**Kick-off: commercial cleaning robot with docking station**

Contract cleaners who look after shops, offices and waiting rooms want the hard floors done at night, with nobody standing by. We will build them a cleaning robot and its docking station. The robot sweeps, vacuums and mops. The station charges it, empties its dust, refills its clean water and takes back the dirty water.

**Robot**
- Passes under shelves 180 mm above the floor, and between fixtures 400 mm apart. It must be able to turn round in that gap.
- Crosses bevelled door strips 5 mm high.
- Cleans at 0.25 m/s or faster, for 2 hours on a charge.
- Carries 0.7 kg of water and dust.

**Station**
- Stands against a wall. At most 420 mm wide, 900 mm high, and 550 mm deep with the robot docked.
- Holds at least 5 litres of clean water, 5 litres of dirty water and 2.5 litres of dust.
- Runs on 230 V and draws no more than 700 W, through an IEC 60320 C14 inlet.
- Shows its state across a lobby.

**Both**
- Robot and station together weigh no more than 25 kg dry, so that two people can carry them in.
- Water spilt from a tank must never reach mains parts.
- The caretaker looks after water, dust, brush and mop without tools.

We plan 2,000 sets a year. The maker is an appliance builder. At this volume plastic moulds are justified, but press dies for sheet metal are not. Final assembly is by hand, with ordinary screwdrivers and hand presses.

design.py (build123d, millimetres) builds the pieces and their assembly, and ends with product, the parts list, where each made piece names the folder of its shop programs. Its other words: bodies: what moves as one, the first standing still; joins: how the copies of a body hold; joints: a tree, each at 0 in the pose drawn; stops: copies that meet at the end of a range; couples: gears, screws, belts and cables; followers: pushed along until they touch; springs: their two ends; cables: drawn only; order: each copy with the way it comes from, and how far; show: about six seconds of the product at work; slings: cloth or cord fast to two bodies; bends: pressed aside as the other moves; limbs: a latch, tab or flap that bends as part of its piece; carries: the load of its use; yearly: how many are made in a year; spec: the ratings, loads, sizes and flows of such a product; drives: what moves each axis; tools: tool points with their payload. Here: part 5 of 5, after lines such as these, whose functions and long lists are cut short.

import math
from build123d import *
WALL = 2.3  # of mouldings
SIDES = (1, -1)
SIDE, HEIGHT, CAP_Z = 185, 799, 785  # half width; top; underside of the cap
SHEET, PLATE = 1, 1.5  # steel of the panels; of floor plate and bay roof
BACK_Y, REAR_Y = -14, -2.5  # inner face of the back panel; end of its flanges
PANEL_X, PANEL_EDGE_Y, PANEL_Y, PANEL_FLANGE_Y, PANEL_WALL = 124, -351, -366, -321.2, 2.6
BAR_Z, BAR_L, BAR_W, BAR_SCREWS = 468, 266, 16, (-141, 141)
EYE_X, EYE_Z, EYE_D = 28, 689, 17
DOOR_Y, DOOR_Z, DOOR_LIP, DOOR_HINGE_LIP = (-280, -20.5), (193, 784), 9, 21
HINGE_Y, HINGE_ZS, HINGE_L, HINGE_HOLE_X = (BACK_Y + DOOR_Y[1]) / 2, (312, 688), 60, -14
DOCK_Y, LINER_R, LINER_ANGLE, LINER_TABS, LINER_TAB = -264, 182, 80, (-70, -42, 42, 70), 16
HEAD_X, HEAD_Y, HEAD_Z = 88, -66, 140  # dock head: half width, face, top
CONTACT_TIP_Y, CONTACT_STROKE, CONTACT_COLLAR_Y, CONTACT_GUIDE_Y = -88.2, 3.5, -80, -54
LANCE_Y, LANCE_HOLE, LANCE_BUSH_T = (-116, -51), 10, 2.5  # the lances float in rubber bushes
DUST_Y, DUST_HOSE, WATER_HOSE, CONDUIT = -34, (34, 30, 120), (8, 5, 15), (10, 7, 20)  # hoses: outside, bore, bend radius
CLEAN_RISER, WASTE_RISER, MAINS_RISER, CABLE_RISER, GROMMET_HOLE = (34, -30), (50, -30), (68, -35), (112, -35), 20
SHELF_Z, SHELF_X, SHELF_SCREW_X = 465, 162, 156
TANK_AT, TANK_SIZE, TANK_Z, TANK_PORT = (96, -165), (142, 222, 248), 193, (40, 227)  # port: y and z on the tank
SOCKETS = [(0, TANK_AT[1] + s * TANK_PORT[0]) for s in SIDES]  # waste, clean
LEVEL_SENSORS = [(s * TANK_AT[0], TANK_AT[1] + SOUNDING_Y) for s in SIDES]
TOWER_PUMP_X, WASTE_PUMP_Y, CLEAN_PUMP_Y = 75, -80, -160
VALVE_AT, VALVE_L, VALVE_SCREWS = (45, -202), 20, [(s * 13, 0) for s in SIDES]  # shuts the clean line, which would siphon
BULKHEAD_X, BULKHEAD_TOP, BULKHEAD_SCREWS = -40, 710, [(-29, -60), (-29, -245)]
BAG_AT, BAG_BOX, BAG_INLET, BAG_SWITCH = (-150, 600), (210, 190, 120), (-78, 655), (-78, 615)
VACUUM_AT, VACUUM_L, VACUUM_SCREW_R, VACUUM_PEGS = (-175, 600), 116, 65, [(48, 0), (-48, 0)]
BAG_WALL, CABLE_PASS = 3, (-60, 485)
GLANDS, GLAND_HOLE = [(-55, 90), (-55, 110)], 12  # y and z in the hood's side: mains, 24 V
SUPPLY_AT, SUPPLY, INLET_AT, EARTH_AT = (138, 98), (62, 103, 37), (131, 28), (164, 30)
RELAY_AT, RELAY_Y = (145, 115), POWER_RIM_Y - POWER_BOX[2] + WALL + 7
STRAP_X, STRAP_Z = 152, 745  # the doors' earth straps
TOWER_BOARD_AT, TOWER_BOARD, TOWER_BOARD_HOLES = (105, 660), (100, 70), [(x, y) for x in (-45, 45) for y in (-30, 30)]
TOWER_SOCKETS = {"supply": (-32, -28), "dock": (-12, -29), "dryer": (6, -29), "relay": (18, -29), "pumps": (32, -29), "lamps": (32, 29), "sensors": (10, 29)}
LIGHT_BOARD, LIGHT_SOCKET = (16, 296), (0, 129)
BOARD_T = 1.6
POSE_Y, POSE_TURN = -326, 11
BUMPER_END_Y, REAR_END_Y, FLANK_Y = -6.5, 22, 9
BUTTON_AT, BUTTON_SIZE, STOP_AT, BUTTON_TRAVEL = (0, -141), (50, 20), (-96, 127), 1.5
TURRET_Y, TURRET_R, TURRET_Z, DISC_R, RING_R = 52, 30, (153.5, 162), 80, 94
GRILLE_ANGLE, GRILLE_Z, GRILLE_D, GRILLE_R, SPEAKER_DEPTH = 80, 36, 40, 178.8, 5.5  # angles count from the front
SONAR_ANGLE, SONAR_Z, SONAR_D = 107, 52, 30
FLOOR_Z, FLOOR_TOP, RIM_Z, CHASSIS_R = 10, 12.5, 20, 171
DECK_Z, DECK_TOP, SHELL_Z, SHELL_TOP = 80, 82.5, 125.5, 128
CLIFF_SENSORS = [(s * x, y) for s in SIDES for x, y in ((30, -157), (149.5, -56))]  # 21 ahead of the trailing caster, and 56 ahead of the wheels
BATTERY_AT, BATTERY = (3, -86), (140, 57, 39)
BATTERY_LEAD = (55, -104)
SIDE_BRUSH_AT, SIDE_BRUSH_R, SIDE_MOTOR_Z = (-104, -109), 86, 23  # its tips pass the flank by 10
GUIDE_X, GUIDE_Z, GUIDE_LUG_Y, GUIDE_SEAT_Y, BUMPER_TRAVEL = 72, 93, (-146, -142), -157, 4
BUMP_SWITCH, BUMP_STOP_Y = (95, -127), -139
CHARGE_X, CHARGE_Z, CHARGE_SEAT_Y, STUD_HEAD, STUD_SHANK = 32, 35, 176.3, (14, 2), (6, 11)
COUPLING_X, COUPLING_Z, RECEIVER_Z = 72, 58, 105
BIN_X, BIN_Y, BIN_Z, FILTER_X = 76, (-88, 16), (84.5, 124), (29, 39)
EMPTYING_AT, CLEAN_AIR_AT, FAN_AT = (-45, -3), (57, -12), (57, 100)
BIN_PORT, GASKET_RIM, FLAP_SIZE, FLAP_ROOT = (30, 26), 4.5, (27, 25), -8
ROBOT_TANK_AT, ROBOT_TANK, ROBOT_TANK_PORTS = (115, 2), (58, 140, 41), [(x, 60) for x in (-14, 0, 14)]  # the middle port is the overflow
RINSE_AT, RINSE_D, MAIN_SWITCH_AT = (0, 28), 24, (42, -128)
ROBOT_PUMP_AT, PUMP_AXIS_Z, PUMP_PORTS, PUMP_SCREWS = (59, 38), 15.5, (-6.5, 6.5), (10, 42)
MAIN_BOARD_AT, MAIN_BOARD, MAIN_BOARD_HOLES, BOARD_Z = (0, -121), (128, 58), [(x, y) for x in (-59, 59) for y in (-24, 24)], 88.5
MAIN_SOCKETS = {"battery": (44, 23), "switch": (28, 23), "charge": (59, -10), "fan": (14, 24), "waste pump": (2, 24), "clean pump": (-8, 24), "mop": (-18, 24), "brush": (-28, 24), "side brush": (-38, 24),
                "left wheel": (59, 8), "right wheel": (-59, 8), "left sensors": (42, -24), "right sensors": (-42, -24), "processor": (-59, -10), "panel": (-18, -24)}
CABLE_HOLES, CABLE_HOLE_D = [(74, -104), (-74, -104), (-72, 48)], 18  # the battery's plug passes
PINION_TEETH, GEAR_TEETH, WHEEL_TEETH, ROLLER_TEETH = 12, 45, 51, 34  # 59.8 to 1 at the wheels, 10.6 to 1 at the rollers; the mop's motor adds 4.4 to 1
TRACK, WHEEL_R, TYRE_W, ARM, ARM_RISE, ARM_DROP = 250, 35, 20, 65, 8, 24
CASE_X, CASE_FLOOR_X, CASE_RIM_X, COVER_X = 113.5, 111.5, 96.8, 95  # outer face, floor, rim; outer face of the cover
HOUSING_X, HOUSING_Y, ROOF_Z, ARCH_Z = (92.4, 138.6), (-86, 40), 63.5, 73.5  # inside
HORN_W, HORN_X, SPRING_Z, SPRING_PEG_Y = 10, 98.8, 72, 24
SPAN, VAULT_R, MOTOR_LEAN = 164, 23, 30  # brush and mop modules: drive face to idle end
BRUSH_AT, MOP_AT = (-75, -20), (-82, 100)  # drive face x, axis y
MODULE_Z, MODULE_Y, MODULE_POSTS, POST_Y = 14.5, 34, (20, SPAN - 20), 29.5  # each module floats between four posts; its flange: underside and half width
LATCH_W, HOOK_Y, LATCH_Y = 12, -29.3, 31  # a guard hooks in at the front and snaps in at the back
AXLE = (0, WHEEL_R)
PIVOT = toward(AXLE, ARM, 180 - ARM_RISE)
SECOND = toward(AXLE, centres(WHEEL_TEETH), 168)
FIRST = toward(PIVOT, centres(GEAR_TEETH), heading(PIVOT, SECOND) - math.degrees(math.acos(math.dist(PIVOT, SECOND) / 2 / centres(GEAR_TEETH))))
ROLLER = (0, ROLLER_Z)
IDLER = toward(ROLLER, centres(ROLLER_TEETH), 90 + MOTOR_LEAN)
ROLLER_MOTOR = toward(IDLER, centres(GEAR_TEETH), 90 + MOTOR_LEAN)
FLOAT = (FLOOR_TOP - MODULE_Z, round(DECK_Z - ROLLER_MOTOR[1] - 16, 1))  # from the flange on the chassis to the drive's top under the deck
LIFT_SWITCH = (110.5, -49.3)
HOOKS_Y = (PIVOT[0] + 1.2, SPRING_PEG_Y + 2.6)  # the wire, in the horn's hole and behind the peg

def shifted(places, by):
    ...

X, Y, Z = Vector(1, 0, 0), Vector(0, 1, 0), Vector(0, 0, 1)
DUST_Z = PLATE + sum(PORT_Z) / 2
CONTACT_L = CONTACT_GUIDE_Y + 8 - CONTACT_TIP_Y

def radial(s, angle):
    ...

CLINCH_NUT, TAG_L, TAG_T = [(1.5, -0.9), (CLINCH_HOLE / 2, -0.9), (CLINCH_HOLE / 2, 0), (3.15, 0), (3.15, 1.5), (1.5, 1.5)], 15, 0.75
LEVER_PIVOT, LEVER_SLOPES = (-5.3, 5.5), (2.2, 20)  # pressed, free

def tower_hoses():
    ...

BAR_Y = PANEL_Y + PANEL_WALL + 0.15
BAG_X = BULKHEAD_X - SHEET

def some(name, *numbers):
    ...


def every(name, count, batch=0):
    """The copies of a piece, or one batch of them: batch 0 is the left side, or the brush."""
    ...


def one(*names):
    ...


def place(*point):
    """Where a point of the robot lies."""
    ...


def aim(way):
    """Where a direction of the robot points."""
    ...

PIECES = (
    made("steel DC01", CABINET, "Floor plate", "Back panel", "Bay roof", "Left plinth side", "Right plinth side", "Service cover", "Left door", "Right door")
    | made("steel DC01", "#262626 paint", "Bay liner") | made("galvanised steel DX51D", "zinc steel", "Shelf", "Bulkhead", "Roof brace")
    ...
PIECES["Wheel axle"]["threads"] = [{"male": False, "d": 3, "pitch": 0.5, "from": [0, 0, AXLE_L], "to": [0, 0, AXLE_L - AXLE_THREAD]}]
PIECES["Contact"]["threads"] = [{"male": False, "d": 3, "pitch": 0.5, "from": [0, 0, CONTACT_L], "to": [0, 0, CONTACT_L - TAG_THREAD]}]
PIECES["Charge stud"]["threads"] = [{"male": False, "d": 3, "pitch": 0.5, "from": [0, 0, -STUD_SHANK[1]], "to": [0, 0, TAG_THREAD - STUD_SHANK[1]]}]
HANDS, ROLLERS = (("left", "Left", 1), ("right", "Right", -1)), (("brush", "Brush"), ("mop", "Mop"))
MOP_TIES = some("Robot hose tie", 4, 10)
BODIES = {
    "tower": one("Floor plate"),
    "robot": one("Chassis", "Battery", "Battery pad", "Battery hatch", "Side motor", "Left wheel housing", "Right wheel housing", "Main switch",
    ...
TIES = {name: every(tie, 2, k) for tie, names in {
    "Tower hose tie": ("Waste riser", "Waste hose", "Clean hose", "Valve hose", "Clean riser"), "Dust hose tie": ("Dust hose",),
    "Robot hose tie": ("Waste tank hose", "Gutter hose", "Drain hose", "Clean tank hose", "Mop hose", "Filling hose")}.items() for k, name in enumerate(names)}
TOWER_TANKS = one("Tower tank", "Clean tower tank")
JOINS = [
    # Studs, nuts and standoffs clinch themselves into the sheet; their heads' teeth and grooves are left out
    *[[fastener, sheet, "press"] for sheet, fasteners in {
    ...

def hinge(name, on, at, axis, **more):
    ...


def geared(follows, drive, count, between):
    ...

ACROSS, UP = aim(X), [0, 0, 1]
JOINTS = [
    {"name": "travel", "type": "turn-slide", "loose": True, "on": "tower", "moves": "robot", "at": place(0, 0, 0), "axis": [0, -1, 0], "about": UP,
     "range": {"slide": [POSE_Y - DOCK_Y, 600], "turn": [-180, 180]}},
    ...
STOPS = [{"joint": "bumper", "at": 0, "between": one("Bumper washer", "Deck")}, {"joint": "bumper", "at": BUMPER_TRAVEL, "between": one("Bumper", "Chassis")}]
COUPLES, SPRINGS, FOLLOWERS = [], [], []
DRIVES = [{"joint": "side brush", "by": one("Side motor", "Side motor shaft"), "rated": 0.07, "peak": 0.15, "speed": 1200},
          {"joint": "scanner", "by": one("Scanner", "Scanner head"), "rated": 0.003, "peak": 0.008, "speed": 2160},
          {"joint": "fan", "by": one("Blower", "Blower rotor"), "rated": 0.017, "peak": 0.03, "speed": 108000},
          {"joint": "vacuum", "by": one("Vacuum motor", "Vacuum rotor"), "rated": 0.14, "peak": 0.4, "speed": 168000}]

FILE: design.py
for k, (side, Side, s) in enumerate(HANDS):
    n, (case, cover, housing, door) = k + 1, one(f"{Side} gear case", f"{Side} case cover", f"{Side} wheel housing", f"{Side} door")
    tank_hose, mop_hose, dock_hose = one("Waste tank hose", "Gutter hose", "Drain hose") if s > 0 else one("Clean tank hose", "Mop hose", "Filling hose")
    BODIES |= {
        f"{side} arm": [case, cover, f"Wheel motor-{n}"] + every("Case screw", 3, k) + every("Wheel motor screw", 2, k) + every("Case pin", 2, k) + every("Outer ring", 2, k),
        f"{side} wheel": [f"{name}-{n}" for name in ("Wheel", "Tyre", "Wheel screw", "Wheel axle", "Wheel gear")] + every("Inner ring", 2, k),
        f"{side} second gear": some("Cluster gear", n + 2), f"{side} first gear": some("Cluster gear", n), f"{side} rotor": [f"Pinion-{n}", f"Wheel motor shaft-{n}"],
        f"{side} door": [door, f"Door pull-{n}"] + every("Door leaf", 2, k) + every("Door screw", 4, k) + [f"Earth {part}-{n + 3}" for part in ("stud", "tag", "washer", "nut")],
        f"{side} contact": [f"Contact{part}-{n}" for part in ("", " clip", " tag", " screw")]}
    JOINS += [[f"{a}-{n}", f"{b}-{n}", how] for a, b, how in (  # the wheel screw's glue is a thread lock; the tank's lid is welded by ultrasound
        ("Pinion", "Wheel motor shaft", "press"), ("Wheel gear", "Wheel axle", "press"), ("Tyre", "Wheel", "glue"), ("Wheel screw", "Wheel axle", "glue"), ("Eye lamp", "Eye", "glue"),
        ("Lance", "Lance bush", "snap"), ("Tank sensor", "Robot tank", "glue"), ("Tank bung", "Robot tank lid", "press"), ("Overflow hose", "Robot tank", "press"),
        ("Robot tank lid", "Robot tank", "weld"), ("Speaker", "Grille", "glue"), ("Wall sensor", "Flank insert", "glue"), ("Contact clip", "Contact", "snap"))]
    JOINS += [[piece, case, "press"] for piece in every("Case pin", 2, k) + every("Outer ring", 2, k)] + [[ring, f"Wheel axle-{n}", "press"] for ring in every("Inner ring", 2, k)]
    JOINS += [[f"Door pull-{n}", door, "glue"], [f"Lift switch-{n}", housing, "glue"], [f"Bump switch-{n}", "Deck-1", "glue"], [f"Grille-{n}", "Bumper-1", "glue"],
              [f"Sonar-{n}", "Rear cover-1", "glue"], [f"Coupling-{n}", "Deck-1", "glue"], [f"Charge stud-{n}", "Rear cover-1", "press"],
              [tank_hose, f"Robot tank-{n}", "press"], [tank_hose, f"Robot pump-{n}", "press"], [mop_hose, f"Robot pump-{n}", "press"],
              [dock_hose, f"Robot tank-{n}", "press"], [dock_hose, f"Coupling-{n}", "press"]]
    JOINTS += [hinge(f"{side} arm", "robot", place(s * CASE_X, *PIVOT), ACROSS, range=[-ARM_DROP, 0]),
               *[hinge(f"{side} {name}", f"{side} arm", place(s * x, *at), ACROSS) for name, x, at in (("wheel", TRACK / 2, AXLE), ("second gear", 102, SECOND), ("first gear", 106, FIRST), ("rotor", 109, PIVOT))],
               hinge(f"{side} door", "tower", [s * SIDE, HINGE_Y, HINGE_ZS[0]], [0, 0, s], range=[0, 180], holds_by=[f"Door catch-{n}", door]),
               {"name": f"{side} contact", "type": "slide", "on": "tower", "moves": f"{side} contact", "at": [s * CHARGE_X, HEAD_Y, PLATE + CHARGE_Z], "axis": [0, 1, 0], "range": [0, CONTACT_STROKE]}]
    STOPS += [{"joint": f"{side} arm", "at": at, "between": [case, housing]} for at in (0, -ARM_DROP)]
    STOPS += [{"joint": f"{side} door", "at": 0, "between": [door, f"Door catch-{n}"]}, {"joint": f"{side} door", "at": 180, "between": [door, "Back panel-1"]},
              {"joint": f"{side} contact", "at": 0, "between": [f"Contact clip-{n}", "Dock head-1"]}, {"joint": f"{side} contact", "at": CONTACT_STROKE, "between": [f"Contact-{n}", "Dock head-1"]}]
    COUPLES += [geared(f"{side} second gear", f"{side} wheel", WHEEL_TEETH, [f"Cluster gear-{n + 2}", f"Wheel gear-{n}"]),
                geared(f"{side} first gear", f"{side} second gear", GEAR_TEETH, some("Cluster gear", n, n + 2)),
                geared(f"{side} rotor", f"{side} first gear", GEAR_TEETH, [f"Pinion-{n}", f"Cluster gear-{n}"])]
    DRIVES += [{"joint": f"{side} wheel", "by": [f"Wheel motor-{n}", f"Wheel motor shaft-{n}"], "rated": 0.35, "peak": 1, "speed": 720}]
    SPRINGS += [{"copy": f"Wheel spring-{n}", "from": [f"{side} arm", place(s * HORN_X, HOOKS_Y[0], SPRING_Z)], "to": ["robot", place(s * HORN_X, HOOKS_Y[1], SPRING_Z)]},
                {"copy": f"Bumper spring-{n}", "from": ["bumper", place(s * GUIDE_X, GUIDE_SEAT_Y, GUIDE_Z)], "to": ["robot", place(s * GUIDE_X, GUIDE_LUG_Y[0] + 0.1, GUIDE_Z)]},
                {"copy": f"Contact spring-{n}", "from": [f"{side} contact", [s * CHARGE_X, CONTACT_COLLAR_Y, PLATE + CHARGE_Z]], "to": ["tower", [s * CHARGE_X, HEAD_Y, PLATE + CHARGE_Z]]}]
    swing = LEVER_SLOPES[1] - LEVER_SLOPES[0]
    for kind, (x, y), z, way, presser in (("lift", LIFT_SWITCH, ROOF_Z + WALL, s, case), ("bump", BUMP_SWITCH, DECK_TOP, 1, "Bumper-1")):
        name, lever = f"{side} {kind} lever", f"{kind.capitalize()} lever-{n}"
        BODIES[name] = [lever]
        JOINTS += [hinge(name, "robot", place(s * x - way * LEVER_PIVOT[0], y - LEVER_PIVOT[1], z + 3), [0, 0, way], range=[-swing, 0])]
        FOLLOWERS += [{"joint": name, "between": [lever, presser], "toward": 1}]

for k, ((name, Name), at) in enumerate(zip(ROLLERS, (BRUSH_AT, MOP_AT))):
    n, (stub, pin, gear), (driven, idle) = k + 1, (f"Roller {part}-{k + 1}" for part in ("stub", "pin", "gear")), every("Roller plug", 2, k)
    pinion, module, housing = ("Pinion-3", "Mop pinion-1")[k], f"{name} float", f"{Name} housing-1"
    BODIES |= {module: [housing, *one(f"{Name} motor", f"{Name} guard"), f"Idler pin-{n}", f"Roller gear cover-{n}"] + every("Roller motor screw", 2, k) + every("Gear cover screw", 2, k)
               + every("Outer ring", 2, k + 2) + (one("Pickup lip"), one("Spray cap", "Gutter filter") + MOP_TIES)[k],
               name: [f"Roller tube-{n}", stub, pin, gear, driven, idle, ("Spiral brush-1", "Mop sleeve-1")[k]] + every("Inner ring", 2, k + 2),
               f"{name} idler": some("Cluster gear", n + 4), f"{name} rotor": [pinion, f"{Name} motor shaft-1"]}
    JOINS += [[*pair, "press"] for pair in ((stub, driven), (pin, idle), (gear, stub), *zip(every("Inner ring", 2, k + 2), (stub, pin)), BODIES[f"{name} rotor"], (f"Idler pin-{n}", housing))]
    # Each module rests on its roller by its own weight, 3 N, and follows the floor
    JOINTS += [{"name": module, "type": "slide", "on": "robot", "moves": module, "at": place(at[0] + SPAN / 2, at[1], MODULE_Z), "axis": UP, "range": list(FLOAT), "holds_by": "load"}]
    STOPS += [{"joint": module, "at": end, "between": [housing, stop]} for end, stop in zip(FLOAT, one("Chassis", "Deck"))]
    JOINTS += [hinge(name + part, module, place(at[0] + x, at[1] + y, z), ACROSS) for part, x, (y, z) in (("", SPAN / 2, ROLLER), (" idler", -5, IDLER), (" rotor", -7, ROLLER_MOTOR))]
    COUPLES += [geared(f"{name} idler", name, ROLLER_TEETH, [f"Cluster gear-{n + 4}", gear]), geared(f"{name} rotor", f"{name} idler", GEAR_TEETH, [pinion, f"Cluster gear-{n + 4}"])]
    DRIVES += [{"joint": name, "by": one(f"{Name} motor", f"{Name} motor shaft"), "rated": (0.068, 0.17)[k], "peak": (0.25, 0.45)[k], "speed": (6300, 980)[k]}]

for n, (name, at) in enumerate((("start button", BUTTON_AT), ("stop button", STOP_AT)), 1):
    switch, plunger, cap = f"Push switch-{n}", f"Plunger-{n}", f"{name.capitalize()}-1"
    BODIES[name] = [cap, plunger]
    JOINS += [[cap, plunger, "press"]]
    JOINTS += [{"name": name, "type": "slide", "on": "robot", "moves": name, "at": place(*at, SHELL_TOP), "axis": [0, 0, -1], "range": [0, BUTTON_TRAVEL],
                "holds_by": ("hand", [switch, plunger])[n - 1]}]
    STOPS += [{"joint": name, "at": end, "between": [plunger, switch]} for end in (0, BUTTON_TRAVEL)]


# ---- Order of assembly
def put(names, way, travel=30, frame=list):
    return {"put": names, "from": frame(way), "travel": travel}


def fit(names, way, travel=30):
    """Puts pieces on the robot; the way is the robot's own."""
    return put(names, way, travel, aim)


def group(name, first, *steps):
    return {"group": name, "steps": [{"put": first}, *steps]}


def threaded(*hoses):
    """Each hose is led along its way, and its ends are tied."""
    steps = []
    for name in hoses:
        steps += [{"put": one(name), "in_place": "threaded"}] + [{"put": [tie], "in_place": "tied"} for tie in TIES.get(name, ())]
    return steps


def earthed(*numbers):
    return [put(some("Earth stud", *numbers), Y), *[put(some(f"Earth {part}", *numbers), -Y) for part in ("tag", "washer", "nut")]]


def clinched(*numbers):
    """The plinth's nuts of those numbers on the left, and their fellows on the right."""
    return [put(some("Plinth nut", *[n + k for n in numbers]), -s * X) for k, s in enumerate(SIDES)]


def bearing(n):
    return [f"Outer ring-{n}", f"Inner ring-{n}"]


def wheel_module(k, side, Side, s):
    """The inboard bearing is pressed onto the axle by its inner ring, then into the case by its outer ring; the outboard one by both rings, with an anvil under the axle's end and the case's floor."""
    n, inward, outward = k + 1, -s * X, s * X
    return [
        group(f"{side} tyred wheel", some("Wheel", n), fit(some("Tyre", n), outward)),
        group(f"{side} axle", some("Wheel axle", n), fit(bearing(2 * n - 1), outward)),
        group(f"{side} wheel arm", one(f"{Side} gear case"), fit([f"@{side} axle"], inward, 50), fit(bearing(2 * n), outward), fit([f"Wheel motor-{n}", f"Wheel motor shaft-{n}"], outward, 50),
              fit(every("Wheel motor screw", 2, k), inward), fit(some("Pinion", n), inward), fit(every("Case pin", 2, k), inward),
              fit(some("Cluster gear", n), inward), fit(some("Cluster gear", n + 2), inward), fit(some("Wheel gear", n), inward), fit(one(f"{Side} case cover"), inward),
              fit(every("Case screw", 3, k), inward), fit([f"@{side} tyred wheel"], outward, 50), fit(some("Wheel screw", n), outward))]


def wheel_fitting(k, side, Side, s):
    return [fit([f"@{side} wheel arm"], Z, 100), fit(one(f"{Side} wheel housing"), Z, 100), fit(every("Wheel housing screw", 3, k), -Z),
            fit([f"Lift switch-{k + 1}", f"Lift lever-{k + 1}"], Z), {"put": some("Wheel spring", k + 1), "in_place": "threaded"}]  # hooked in the horn and stretched over its peg


def roller_module(k, name, Name):
    n = k + 1
    return [
        group(f"{name} drive", one(f"{Name} housing"), fit(one(f"{Name} motor", f"{Name} motor shaft"), X, 170), fit(every("Roller motor screw", 2, k), -X), fit([("Pinion-3", "Mop pinion-1")[k]], -X),
              fit(some("Idler pin", n), -X), fit(some("Cluster gear", n + 4), -X), fit(some("Roller gear cover", n), -X), fit(every("Gear cover screw", 2, k), X, 170),
              *[fit(one("Spray cap"), Z)] * k),
        group(f"{name} guard", one(f"{Name} guard"), (fit(one("Pickup lip"), -Z), fit(one("Gutter filter"), Z))[k]),
        group(f"{name} roller", some("Roller tube", n), fit(some("Roller plug", 2 * n - 1), -X), fit(some("Roller plug", 2 * n), X),
              fit(some("Roller stub", n), -X), fit(some("Roller pin", n), X), fit(bearing(2 * n + 3), -X), fit(bearing(2 * n + 4), X), fit(some("Roller gear", n), -X),
              fit([("Spiral brush-1", "Mop sleeve-1")[k]], X, 170))]


def roller_fitting(k, name, Name):
    """The guard is hooked in at the front and swung up until its latches snap."""
    x, y = (BRUSH_AT, MOP_AT)[k]
    swing = {"at": place(x, y + HOOK_Y - 0.2, MODULE_Z + WALL + 0.1), "axis": ACROSS, "angle": -15}
    return [fit([f"@{name} drive"], Z, 90), fit([f"@{name} roller"], -Z, 50), {"put": [f"@{name} guard"], "turn": swing, "path": [aim(1.6 * Y), aim(-40 * Z)]}]


def door_group(k, side, Side, s):
    leaves = [put([f"Door leaf-{n}", f"Fixed leaf-{n}"], Y) for n in (2 * k + 1, 2 * k + 2)]
    return group(f"{side} hung door", one(f"{Side} door"), put(some("Door pull", k + 1), s * X), *earthed(k + 4), *leaves, put(every("Door screw", 4, k), -Y))


ORDER = [
    *[step for k, hand in enumerate(HANDS) for step in wheel_module(k, *hand)], *[step for k, roller in enumerate(ROLLERS) for step in roller_module(k, *roller)],
    group("caster", one("Caster fork"), fit(one("Caster roller"), -Z), fit(one("Caster pin"), X)),
    group("deck", one("Deck"), fit(one("Air duct"), -Z), fit(every("Duct screw", 5), Z), fit(one("Riser gasket") + every("Port gasket", 2) + every("Bin magnet", 3), Z),
          *[fit([f"Bump switch-{n}", f"Bump lever-{n}"], Z) for n in (1, 2)], fit(every("Coupling", 2), -Z)),
    *[group(f"tank {n}", some("Robot tank", n), fit(some("Robot tank lid", n), Z), fit(some("Tank sensor", n), -Y)) for n in (1, 2)],
    *[group(f"grille {n}", some("Grille", n), fit(some("Speaker", n), -radial(s, GRILLE_ANGLE))) for n, s in enumerate(SIDES, 1)],
    *[group(f"flank {n}", some("Flank insert", n), fit(some("Wall sensor", n), -s * X)) for n, s in enumerate(SIDES, 1)],
    group("bumper", one("Bumper"), *[fit([f"@grille {n}"], radial(s, GRILLE_ANGLE)) for n, s in enumerate(SIDES, 1)], fit(every("Bumper spring", 2), Y, 170)),
    group("rear", one("Rear cover"), *[fit(some("Sonar", n), radial(s, SONAR_ANGLE)) for n, s in enumerate(SIDES, 1)], fit(every("Charge stud", 2) + some("Dock magnet", 2), Y),
          fit(every("Stud tag", 2), -Y, 170), fit(every("Stud screw", 2), -Y, 170), fit(one("Dock receiver"), -Y, 170)),
    group("shell", one("Top shell"), fit(every("Lid magnet", 2) + one("Main switch"), Z), *[fit([f"Push switch-{n}", f"Plunger-{n}"], -Z) for n in (1, 2)], fit(every("Switch nut", 2), Z),
          fit(one("Start button", "Stop button"), Z), fit(one("Scanner", "Scanner head"), Z, 50),
          fit(every("Scanner screw", 4), Z), fit(one("Turret cap"), Z, 50), fit(every("Turret screw", 4), -Z)),
    group("bin", one("Bin"), fit(one("Bin flap") + every("Bin magnet", 3, 1), -Z), fit(one("Air filter"), Z, 50), fit(one("Bin lid"), Z)),
    group("lid", one("Lid"), fit(every("Lid magnet", 2, 1), -Z), fit(one("Turret disc"), Z)),
    group("robot", one("Chassis"), fit(["@caster"], -Z, 40), fit(one("Caster washer"), Z), fit(one("Caster screw"), Z), fit(every("Cliff sensor", 4), Z),
          fit(one("Side motor", "Side motor shaft"), Z, 80), fit(every("Side motor screw", 2), -Z), fit(one("Battery pad"), -Z, 60), fit(one("Battery"), -Z, 50), fit(one("Battery hatch"), -Z),
          fit(every("Hatch screw", 2), -Z), *[step for k, hand in enumerate(HANDS) for step in wheel_fitting(k, *hand)],
          *[step for k, roller in enumerate(ROLLERS) for step in roller_fitting(k, *roller)], fit(one("Side brush"), -Z),
          fit(every("Robot pump", 2), Z, 80), fit(every("Robot pump screw", 4), -Z),
          *threaded("Gutter hose", "Mop hose"), fit(["@deck"], Z, 40), fit(every("Deck screw", 4), Z), fit(["@tank 1"], Z), fit(["@tank 2"], Z), *threaded("Waste tank hose", "Clean tank hose"),
          *[step for n in (1, 2) for step in (fit(some("Overflow hose", n), -Z, 75), {"put": some("Robot hose tie", n + 12), "in_place": "tied"})], *threaded("Drain hose", "Filling hose"),
          fit(["@flank 1"], Z), fit(["@flank 2"], Z), fit(["@rear"], Y, 180), fit(every("Rear cover screw", 4), Z, 70), fit(["@bumper"], -Y, 190), fit(every("Bumper washer", 2), Y, 15),
          fit(every("Bumper screw", 2), Y, 15), fit(one("Blower", "Blower rotor"), Z, 70), fit(every("Blower screw", 3), Z, 60), fit(one("Main board"), Z, 60), fit(every("Main board screw", 4), Z, 60),
          fit(one("Processor"), Z, 60), fit(every("Processor screw", 4), Z, 60), fit(["@shell"], Z, 70), fit(every("Shell screw", 4), Z, 70),
          fit(every("Tank bung", 2), Z), fit(["@bin"], Z, 90), fit(["@lid"], Z, 50)),
    group("power box", one("Power box"), put(one("Relay"), Y, 90), put(every("Relay screw", 2), Y, 90), put(every("Gland", 2), -X)),
    group("back", one("Back panel"), *clinched(5, 7), put(every("Standoff", 4), Y), *earthed(1, 2, 3), put(one("Mains inlet"), Y, 50),
          put(one("Power supply"), -Y), put(every("Supply screw", 4), Y), put(one("Power gasket"), -Y, 50), put(["@power box"], -Y, 60), put(every("Power box screw", 4), Y),
          put(one("Tower board"), -Y), put(every("Tower board screw", 4), -Y)),
    group("head", one("Dock head"), put(one("Nozzle gasket", "Dock magnet"), -Y, 40), put(every("Contact spring", 2), -Y, 50), put(every("Contact", 2), -Y, 70), put(every("Contact clip", 2), Z, 12),
          put(every("Contact tag", 2), Y, 40), put(every("Contact screw", 2), Y, 40), put(every("Lance bush", 2), -Y, 60), put(every("Lance", 2), -Y, 70),
          put(one("Beacon", "Dust elbow"), Y, 100), put(one("Dryer"), Y, 60), put(every("Dryer screw", 2), Y, 60)),
    group("roof", one("Bay roof"), *clinched(3), put(every("Roof stud", 7), -Z), put(every("Grommet", 2), Z),
          put(one("Tank tray", "Roof brace"), Z), put(every("Roof nut", 7), Z, 50), put(every("Column", 2), Z), put(every("Column screw", 4), -Z)),
    group("bag box", one("Bag box"), put(every("Bag magnet", 2), -X), put(one("Bag sensor"), X)), group("bag cover", one("Bag cover"), put(every("Bag magnet", 2, 1), X)),
    group("dust unit", one("Bulkhead"), put(some("Grommet", 5), X), put(["@bag box"], -X), put(some("Dust elbow", 2), X), put(one("Vacuum gasket"), X), put(one("Vacuum motor", "Vacuum rotor"), X),
          put(one("Vacuum housing"), X, 130), put(every("Vacuum screw", 4), X, 130), put(some("Gland", 3), X)),
    group("shelf", one("Shelf"), put(some("Grommet", 3, 4), Z), *[put([f"Tank socket-{n}", f"Socket seal-{n}"], -Z) for n in (1, 2)], put(every("Socket screw", 4), Z), put(every("Level sensor", 2), Z), put(every("Level sensor nut", 2), -Z),
          put(every("Tower pump", 2) + one("Water valve"), Z), put(every("Tower pump screw", 6), -Z), put(every("Door catch", 2), Z), put(every("Catch screw", 4), Z),
          *threaded("Waste hose", "Clean hose", "Valve hose"), put(["@dust unit"], Z), put(every("Bulkhead screw", 2), Z, 40)),
    group("front", one("Front panel"), put(every("Eye", 2) + one("Light bar"), Y), put(every("Eye lamp", 2), Y), put(one("Light board"), Y), put(every("Light board screw", 2), Y)),
    group("waste tank", one("Tower tank"), put(one("Tower tank lid"), Z)), group("clean tank", one("Clean tower tank"), put(one("Strainer"), Z, 270), *threaded("Pickup hose"), put(some("Tower tank lid", 2), Z)),
    *[door_group(k, *hand) for k, hand in enumerate(HANDS)],
    {"put": one("Floor plate")}, put(every("Floor stud", 2), -Z), *clinched(1), put(["@back"], Y, 60), put(every("Floor screw", 2), Y),
    put(["@head"], -Y, 100), put(every("Head screw", 4), Y), put(one("Bay liner"), Z, 170),
    {"put": ["@roof"], "path": [[0, 0, 30], [0, -400, 0]]}, put(every("Roof screw", 2), Y),
    put(["@shelf"], -X, 400), put(every("Shelf screw", 4) + every("Bulkhead screw", 2, 1), Y), put(every("Shelf screw", 2, 2), Y, 15),
    # The hoses' lower ends are pushed on and tied through the service opening and the open sides of the plinth
    *threaded("Conduit", "Waste riser", "Clean riser", "Dust hose"), put(one("Service cover"), Y), put(every("Service screw", 4), Y),
    *[step for k, s in enumerate(SIDES) for step in (put(one(("Left plinth side", "Right plinth side")[k]), s * X), put(every("Plinth screw", 4, k), s * X))],
    put(["@front"], Z, 640), put(one("Top cap"), Z), put(every("Column screw", 4, 1) + every("Cap screw", 2), Z), put(["@waste tank"], X, 200), put(["@clean tank"], -X, 200),
    put(one("Dust bag"), -X, 150), put(["@bag cover"], -X, 60), put(["@left hung door"], X), put(["@right hung door"], -X), put(every("Hinge screw", 8), Y), put(["@robot"], -Y, 400)]


# ---- Cables, all
def cable(d, points, body="tower", end=None, finish="black rubber"):
    """A round cable through the points; its last point may lie on another body."""
    points = [Vector(p) for p in points]
    ways = [(points[min(k + 1, len(points) - 1)] - points[max(k - 1, 0)]).normalized() for k in range(len(points))]
    owners = [body] * (len(points) - 1) + [end or body]
    return {"d": d, "finish": finish, "through": [[owner, [round(v, 1) for v in p], [round(v, 3) for v in way]] for owner, p, way in zip(owners, points, ways)]}


def loom(d, socket, *points, end=None, pin=0):
    """From a socket of the main board; pin is the lead's place along the socket."""
    x, y = shifted([MAIN_SOCKETS[socket]], MAIN_BOARD_AT)[0]
    return cable(d, [place(*p) for p in ((x + pin, y, BOARD_Z + BOARD_T), (x + pin, y, BOARD_Z + 11), *points)], "robot", end)


def down(s, dx, dy):
    """Through a cable hole in the deck's front."""
    x, y = s * (CABLE_HOLES[0][0] + dx), CABLE_HOLES[0][1] + dy
    return (x - s * 7, y, 104), (x, y, 92), (x, y, 77)


def lane(s, z, end=40):
    """Between the bin and a tank."""
    return (s * 70, -97, z), (s * 81, -80, z), (s * 81, -50, z), (s * 81, end, z)


def side_looms(side, s):
    socket, (front, flank) = f"{side} sensors", CLIFF_SENSORS[:2]
    pin = {name: 2 * k - 10 for k, name in enumerate(("supply", "ground", "bump", "lift", "front cliff", "side cliff", "wall", "sonar", "tank", "sound", "speaker"))}  # JST PH, 2 mm pitch

    def rim(dz=0):
        return [(s * 75, -128, 108 + dz), (s * 104, -98, 108 + dz), (s * 134, -80, 104 + dz), (s * 155, -58, 98 + dz)]

    return [loom(3.5, f"{side} wheel", *down(s, 3.5, 2), (s * 98, -88, 72), (s * 135, -80, 72), (s * 149, -68, 66), (s * 149, PIVOT[0], PIVOT[1] + 12), end=f"{side} arm"),
            *[loom(1.2, socket, (s * 75, -120 + tag / 5, 102), (s * 92 + tag, -114, 92), (s * BUMP_SWITCH[0] + tag, BUMP_SWITCH[1] + 5, DECK_TOP + 3), pin=pin[name])
              for tag, name in ((-5, "ground"), (5, "bump"))],
            *[loom(1.2, socket, *down(s, 4 + tag / 5, -3), (s * 90, -92, 71), (s * 122, -76, 71), (s * 124, -44, 71), (s * LIFT_SWITCH[0] + tag + s * 2, -37, 70),
                   (s * LIFT_SWITCH[0] + tag, LIFT_SWITCH[1] + 5, ROOF_Z + 5.2), pin=pin[name])
              for tag, name in ((-5, "ground"), (5, "lift"))],
            loom(2, socket, *down(s, 0, -5), (s * 60, -124, 60), (s * 35, -137, 48), (s * front[0], front[1], 35), (s * front[0], front[1], 24.5), pin=pin["front cliff"]),
            *[loom(1.2, socket, *rim(tag / 3), (s * 156, -10, 89 + tag / 2), (s * 162.5, FLANK_Y, 84 + tag), pin=pin[name]) for tag, name in ((-5, "ground"), (0, "wall"), (5, "supply"))],
            loom(2, socket, *rim()[:3], (s * 155, -60, 90), (s * 156, -54, 72), (s * 157, -52, 40), (s * flank[0], flank[1], 24.5), pin=pin["side cliff"]),
            loom(2, socket, *rim()[:2], (s * ROBOT_TANK_AT[0], -84, 105), (s * ROBOT_TANK_AT[0], -71.8, 103), pin=pin["tank"]),
            loom(2, socket, *rim(), (s * 154, -10, 88), (s * 154, 35, 68), radial(s, SONAR_ANGLE) * 167 + Z * SONAR_Z, pin=pin["sonar"]),
            *[loom(1.2, socket, *rim(tag / 3), (s * 155, -22, 92), (s * 155, -10 + tag / 2, 79), (s * 157, -16, 52 + tag), radial(s, GRILLE_ANGLE) * 168.3 + Z * (GRILLE_Z + tag), end="bumper", pin=pin[name])
              for tag, name in ((-3, "sound"), (3, "speaker"))]]

def riser(d, socket, dx, dy, *points):
    """From a socket of the tower's board, down through both grommets."""
    (x, z), (rx, ry) = shifted([TOWER_SOCKETS[socket]], TOWER_BOARD_AT)[0], shifted([CABLE_RISER], (dx, dy))[0]
    return cable(d, [(x, -22.6, z), (x, -36, z - 5), (rx, ry, 560), (rx, ry, 480), (rx, ry, 450), (rx, ry, 185), (rx, ry, 165), *points])


def mains(dy, *points):
    """From the points in the power box, through the conduit to the vacuum motor; dy: its place in the conduit."""
    way = FilletPolyline(*tower_hoses()["conduit"], radius=CONDUIT[2])
    lead = cable(2.5, [*points, (107, GLANDS[0][0] + dy, GLANDS[0][1]), way @ 0])
    del lead["through"][-1]
    stations = [(edge @ 0, edge % 0) for edge in Wire(way.edges()).order_edges()] + [(Vector(BULKHEAD_X + 110, *VACUUM_AT), -X)]
    lead["through"] += [["tower", [round(v, 1) for v in at + dy * Y], [round(v, 3) for v in along]] for at, along in stations]
    return lead


def spur(d, socket, *points):
    """From a socket of the tower's board to a unit above the shelf."""
    x, z = shifted([TOWER_SOCKETS[socket]], TOWER_BOARD_AT)[0]
    return cable(d, [(x, -22.6, z), (x, -38, z), *points])


UNDER_DECK = [(60, -75, 64), (31, -45, 60), (31, 2, 54), (14, 18, 48)]
CHARGE_WAY = [(83, -70, 72), (83, 60, 72), (83, 118, 72), (52, 146, 70), (42, 163, 62)]
STUD_TAG = (CHARGE_SEAT_Y - STUD_SHANK[1] - 2.2, CHARGE_Z + TAG_L)
BEHIND_HEAD = [(102, -40, 161), (92, -42, 146), (90, -42, 100)]
INTO_BOX = [(102, -44, 161), (90, -52, 146), (84, -55, 120), (92, *GLANDS[1]), (107, *GLANDS[1])]
TERMINALS = {name: (SUPPLY_AT[0] + dx, -38, 54) for name, dx in (("live", -18), ("neutral", -9), ("earth", 0), ("24 V", 14))}
RELAY_TAGS = [(RELAY_AT[0] + dx, RELAY_Y + 15, RELAY_AT[1] + dz) for dz in (-27, 27) for dx in (12.7, -12.7)]  # load, then control
LIVE, NEUTRAL, EARTH = ((INLET_AT[0] + dx, -45, INLET_AT[1] + dz) for dx, dz in ((-15.5, 7), (-15.5, -7), (-11.5, 0)))  # the inlet's tabs
EARTH_TAG, GREEN = (EARTH_AT[0], BACK_Y - 3, EARTH_AT[1] - TAG_L), "#4a9a2a rubber"
OVER_MOTOR = [(60, -80, 730), (20, -250, 730)]
CABLES = [
    *[lead for side, _, s in HANDS for lead in side_looms(side, s)],
    loom(4.5, "battery", *down(1, -3.5, 0), (58, -104, 64), (*BATTERY_LEAD, FLOOR_Z + BATTERY[2])),
    loom(2, "charge", *down(1, 0, 4.5), *CHARGE_WAY, (CHARGE_X + 2, 163, 57), (CHARGE_X, *STUD_TAG)),
    loom(2, "charge", *down(1, 0, 4.5), *CHARGE_WAY, (24, 167, 52), (0, 166, 47), (-20, 166, 50), (-27, 165, 57), (-CHARGE_X, *STUD_TAG)),
    *[loom(2.5, "switch", (MAIN_SWITCH_AT[0] + x - 6, -112, 106), (MAIN_SWITCH_AT[0] + x, MAIN_SWITCH_AT[1] + 2, SHELL_TOP - 17), pin=pin) for x, pin in ((0, -2), (7, 2))],
    loom(2.5, "waste pump", *down(1, 0.5, 0), *UNDER_DECK, (2, 30, 38), (5, 38, 30)), loom(2.5, "clean pump", *down(1, 0.5, -2), *UNDER_DECK, (-2, 30, 38), (-5, 38, 30)),
    loom(3.5, "fan", *lane(1, 108), (72, 62, 118), (FAN_AT[0], FAN_AT[1] - 20, 117)),
    loom(3, "brush", *down(-1, -3.5, 0), (-48, -78, 64), (-25, -54, 60), (-30.2, -40.6, ROLLER_MOTOR[1]), end="brush float"),
    loom(2.5, "side brush", *down(-1, 0, 1), (-84, -107, 73), (SIDE_BRUSH_AT[0] + 7.2, SIDE_BRUSH_AT[1], 75.5)),
    loom(3, "mop", *lane(-1, 96, 25), (*CABLE_HOLES[2], 88), (*CABLE_HOLES[2], 75), (-54, 58, 72), (-38, 68, 73), (-32, 76, 70), (-33.5, 79.4, ROLLER_MOTOR[1]), end="mop float"),
    loom(4, "processor", *lane(-1, 110), (-72, 70, 106), (-64, 85, 95.5)),
    loom(2, "panel", (-10, -143, 104), (*BUTTON_AT, 109)), loom(2, "panel", (-45, -120, 114), *lane(-1, 118, 70), (-92, 112, 106), (*STOP_AT, 109)),
    cable(2.5, [place(*p) for p in ((-36, 85, 95.5), (-30, 78, 101), (-8, 60, 97), (0, TURRET_Y, 104))], "robot"),
    cable(2, [place(*p) for p in ((-25, 125, 90.1), (-18, 135, 100), (0, 150, RECEIVER_Z), (0, 161, RECEIVER_Z))], "robot"),
    cable(2.5, [LIVE, (115.5, -56, 38), (120, -56, 51), TERMINALS["live"]]), cable(2.5, [NEUTRAL, (117, -60, 24), (129, -58, 48), TERMINALS["neutral"]]),  # to the supply
    cable(2.5, [EARTH, (124, -58, 20), (156, -44, 12), (164, -24, 11), EARTH_TAG], finish=GREEN),
    cable(2, [EARTH_TAG, (165, -26, 11), (160, -54, 22), (140, -56, 47), TERMINALS["earth"]], finish=GREEN),
    *[cable(2.5, [(s * STRAP_X, BACK_Y - 3, STRAP_Z + TAG_L), (s * STRAP_X, -22, 773), (s * 148, -42, 776), (s * 164, -44, 774), (s * (SIDE + HINGE_HOLE_X), DOOR_Y[1] - 4, STRAP_Z + TAG_L)],
            end=f"{side} door", finish=GREEN) for side, _, s in HANDS],
    cable(2.5, [LIVE, (120, -64, 42), (152, -66, 70), RELAY_TAGS[0]]),  # to the relay
    mains(1.3, RELAY_TAGS[1], (124, -61, 82), (114, -55, 88)), mains(-1.3, NEUTRAL, (112, -62, 28), (118, -66, 70), (115, -58, 88)),
    riser(3.5, "supply", 0, -4, *INTO_BOX, (122, -54.5, 106), (150, -54.5, 72), (152, -52, 56), TERMINALS["24 V"]),
    *[riser(1.6, "relay", 0, 2 * k, *INTO_BOX, (116, -55, 118), (tag[0] - 8, -56, 140), tag) for k, tag in enumerate(RELAY_TAGS[2:])],
    *[riser(2, "dock", -4, s, *BEHIND_HEAD, (84, -42, 76), (60, -43, 70), *([(26, -42, 50), (0, -40, 44), (-22, -42, 50), (-26, -43, 60)] if s < 0 else [(36, -44, 64)]),
            (s * CHARGE_X, CONTACT_TIP_Y + CONTACT_L + 2.2, PLATE + CHARGE_Z + TAG_L)) for s in SIDES],
    riser(2, "dock", -3, 4, *BEHIND_HEAD[:2], (86, -43, 112), (58, -45, 106), (22, -58, PLATE + RECEIVER_Z), (6.5, -57, PLATE + RECEIVER_Z)),
    riser(3, "dryer", -3, -3.5, *BEHIND_HEAD, (92, -42, 30), (72, -38, 18), (55, -38, 16)),
    *[spur(2.5, "pumps", (145, y + 20, 540), (140, y, 495), (TOWER_PUMP_X + 54, y, SHELF_Z + SHEET + PUMP_AXIS_Z)) for y in (WASTE_PUMP_Y, CLEAN_PUMP_Y)],
    spur(2.5, "pumps", (145, -140, 545), (90, -198, 528), (VALVE_AT[0] + 11, VALVE_AT[1], SHELF_Z + 40)),
    spur(2, "sensors", (126, -86, 600), (*LEVEL_SENSORS[0], 510), (*LEVEL_SENSORS[0], SHELF_Z + 13)),
    spur(2, "sensors", (60, -70, 600), (26, -66, 498), (0, -66, 488), (-25, *CABLE_PASS), (-50, *CABLE_PASS), (-88, -100, 492), (*LEVEL_SENSORS[1], SHELF_Z + 13)),
    spur(2, "sensors", (60, -100, 680), (10, -108, 640), (-22, -100, 620), (BAG_X + 10, *BAG_SWITCH)),
    spur(3, "lamps", *OVER_MOTOR, (0, -325, 640), (0, BAR_Y + 11, BAR_Z + LIGHT_SOCKET[1])),
    *[spur(1.6, "lamps", *OVER_MOTOR, (s * EYE_X, -325, 700), (s * (EYE_X - 0.7), PANEL_Y + 16.5, EYE_Z)) for s in SIDES],
    cable(1.6, [(EYE_X - 0.7, PANEL_Y + 16.5, EYE_Z), (14, -336, 682), (-14, -336, 682), (0.7 - EYE_X, PANEL_Y + 16.5, EYE_Z)])]  # the eyes are in series

DOCKED, ROLL = POSE_Y - DOCK_Y, math.degrees(1 / WHEEL_R)  # a wheel turns ROLL degrees a millimetre


def driven(slide, turn, turns=None):
    """The robot's place, with its wheels turned to match; and the turns that its brushes have made."""
    steer = math.radians(turn) * TRACK / 2
    moves = {"travel.slide": slide, "travel.turn": turn, "left wheel": round((slide - steer) * ROLL), "right wheel": round((slide + steer) * ROLL)}
    return moves | ({"brush": 720 * turns, "mop": -360 * turns, "side brush": 360 * turns, "scanner": 720 * turns, "fan": 1440 * turns} if turns else {})


product = {
    "name": "Commercial cleaning robot with service tower",
    "yearly": 2000,
    "pieces": PIECES,
    "bodies": BODIES,
    "joins": JOINS,
    "joints": JOINTS,
    "stops": STOPS,
    "couples": COUPLES,
    "springs": SPRINGS,
    "followers": FOLLOWERS,
    "slings": [[hose, "robot", "mop float"] for hose in one("Gutter hose", "Mop hose")],  # limp, and fast to a pump and to the mop
    "bends": [one("Nozzle gasket", "Rear cover"), one("Side brush", "Right gear case"), one("Side brush", "Right case cover")],  # soft tufts brush past the dropped arm
    "limbs": [{"name": "flap", "of": "Bin flap-1", "box": [[-FLAP_SIZE[0], FLAP_ROOT, -1], [FLAP_SIZE[0], FLAP_SIZE[1], 2]],
               "at": place(EMPTYING_AT[0], EMPTYING_AT[1] + FLAP_ROOT, BIN_Z[0] - 1), "axis": aim(-X), "range": [0, 60]}],
    "drives": DRIVES,
    "carries": [{"on": TOWER_TANKS, "newtons": 125}],  # both full
    "tools": [{"on": "Deck-1", "at": place(0, -20, 100), "payload_kg": 0.7}],  # water and dust
    # Robot rails: battery 14.4 V, 10 A fuse on the main board, main switch under the lid; from it 5 V, 3 A (step-down) and 3.3 V, 0.2 A.
    #   The start button or the dock wakes the 5 V rail; the controller holds it on, and lets go when it is told to, left idle or the battery runs low.
    #   Wheel motors and their encoders: two H-bridges, limited to 1.5 A each, and timer inputs; sockets "left wheel" and "right wheel". Shorted, the motors brake.
    #   Brush, mop, side brush and both pumps: a low-side switch with a flyback diode each, on the socket of that name, pulsed down to 12 V where that is their rating.
    #   Blower: battery, speed line and tacho, socket "fan".
    #   Bump and lift switches, cliff, wall and tank sensors, sonars and speakers: sockets "left sensors" and "right sensors". Processor: 5 V and serial line; it feeds scanner and dock receiver.
    #   Start and stop buttons: socket "panel"; the stop button opens the supply switch of all drives, and the controller keeps it open.
    #   Charge studs: socket "charge", 24 V to a charger of 2 A that holds 16.8 V at the battery itself; the pack's thermistor stops it outside 0 to 40 C.
    # Tower rails: mains 230 V, 3.3 A through the fused inlet, to the supply and by the relay and the conduit to the vacuum motor; 24 V, 4.2 A, and from it 5 V. The contacts get 24 V only while the robot is there; they, the dryer and the pumps are off while the vacuum motor runs.
    #   Pumps, dryer, relay and lamps: a low-side switch each; the water valve opens with the clean pump. Level sensors and bag sensor: socket "sensors".
    #   Contacts and beacon: socket "dock". The robot reports its tanks' levels through the beacon, and the clean pump runs only while it asks for water.
    #   Earth: from the inlet to the back panel's stud and the supply; a strap to each door; the fixed panels through two screws or more each, on lands left free of paint.
    # A cable of 2 mm or more to a motor or sensor is a sheath with all its cores; the plugs are left out
    "cables": CABLES,
    "order": ORDER,
    "show": [{"move": {"start button": BUTTON_TRAVEL}, "seconds": 0.15},
             {"move": driven(0, -POSE_TURN) | {"start button": 0}, "seconds": 0.5},
             {"move": driven(DOCKED + 2.5, -POSE_TURN), "seconds": 0.6},
             {"move": driven(DOCKED, -POSE_TURN) | {"left contact": 2.5, "right contact": 2.5}, "seconds": 0.1},
             {"move": {"vacuum": 1440, "flap": 60}, "light": True, "seconds": 0.6},
             {"move": driven(DOCKED + 2.5, -POSE_TURN) | {"left contact": 0, "right contact": 0, "flap": 0}, "seconds": 0.1},
             {"move": driven(400, -POSE_TURN, 2), "seconds": 1.8},
             {"move": driven(400, 110, 3) | {"caster": 90, "brush float": 5, "mop float": 5}, "seconds": 1.1},
             {"move": {"left door": 100, "right door": 100, "brush float": 0, "mop float": 0}, "seconds": 1.2}],
    "spec": {"size": [2 * (SIDE + SHEET), None, HEIGHT], "grams": 22300,  # the mass is an estimate
             "volts": 230, "watts": 700, "run_hours": 2, "hot": {"Dryer-1": 50},
             "flows": [{"of": "air", "in": [0, HEAD_Y + 4, DUST_Z], "out": [BAG_X - 22, *BAG_INLET], "bore": 24},
                       {"of": "water", "bar": 1, "in": [COUPLING_X, LANCE_Y[0] + 2, PLATE + COUPLING_Z], "out": [20, SOCKETS[0][1], TANK_Z + TANK_PORT[1]], "bore": 2.5},
                       {"of": "air", "in": place(0, -8, 50), "out": place(0, -50, 115), "bore": 15},
                       {"of": "air", "in": place(*CLEAN_AIR_AT, 95), "out": place(*FAN_AT, DECK_Z), "bore": 20}]},
}
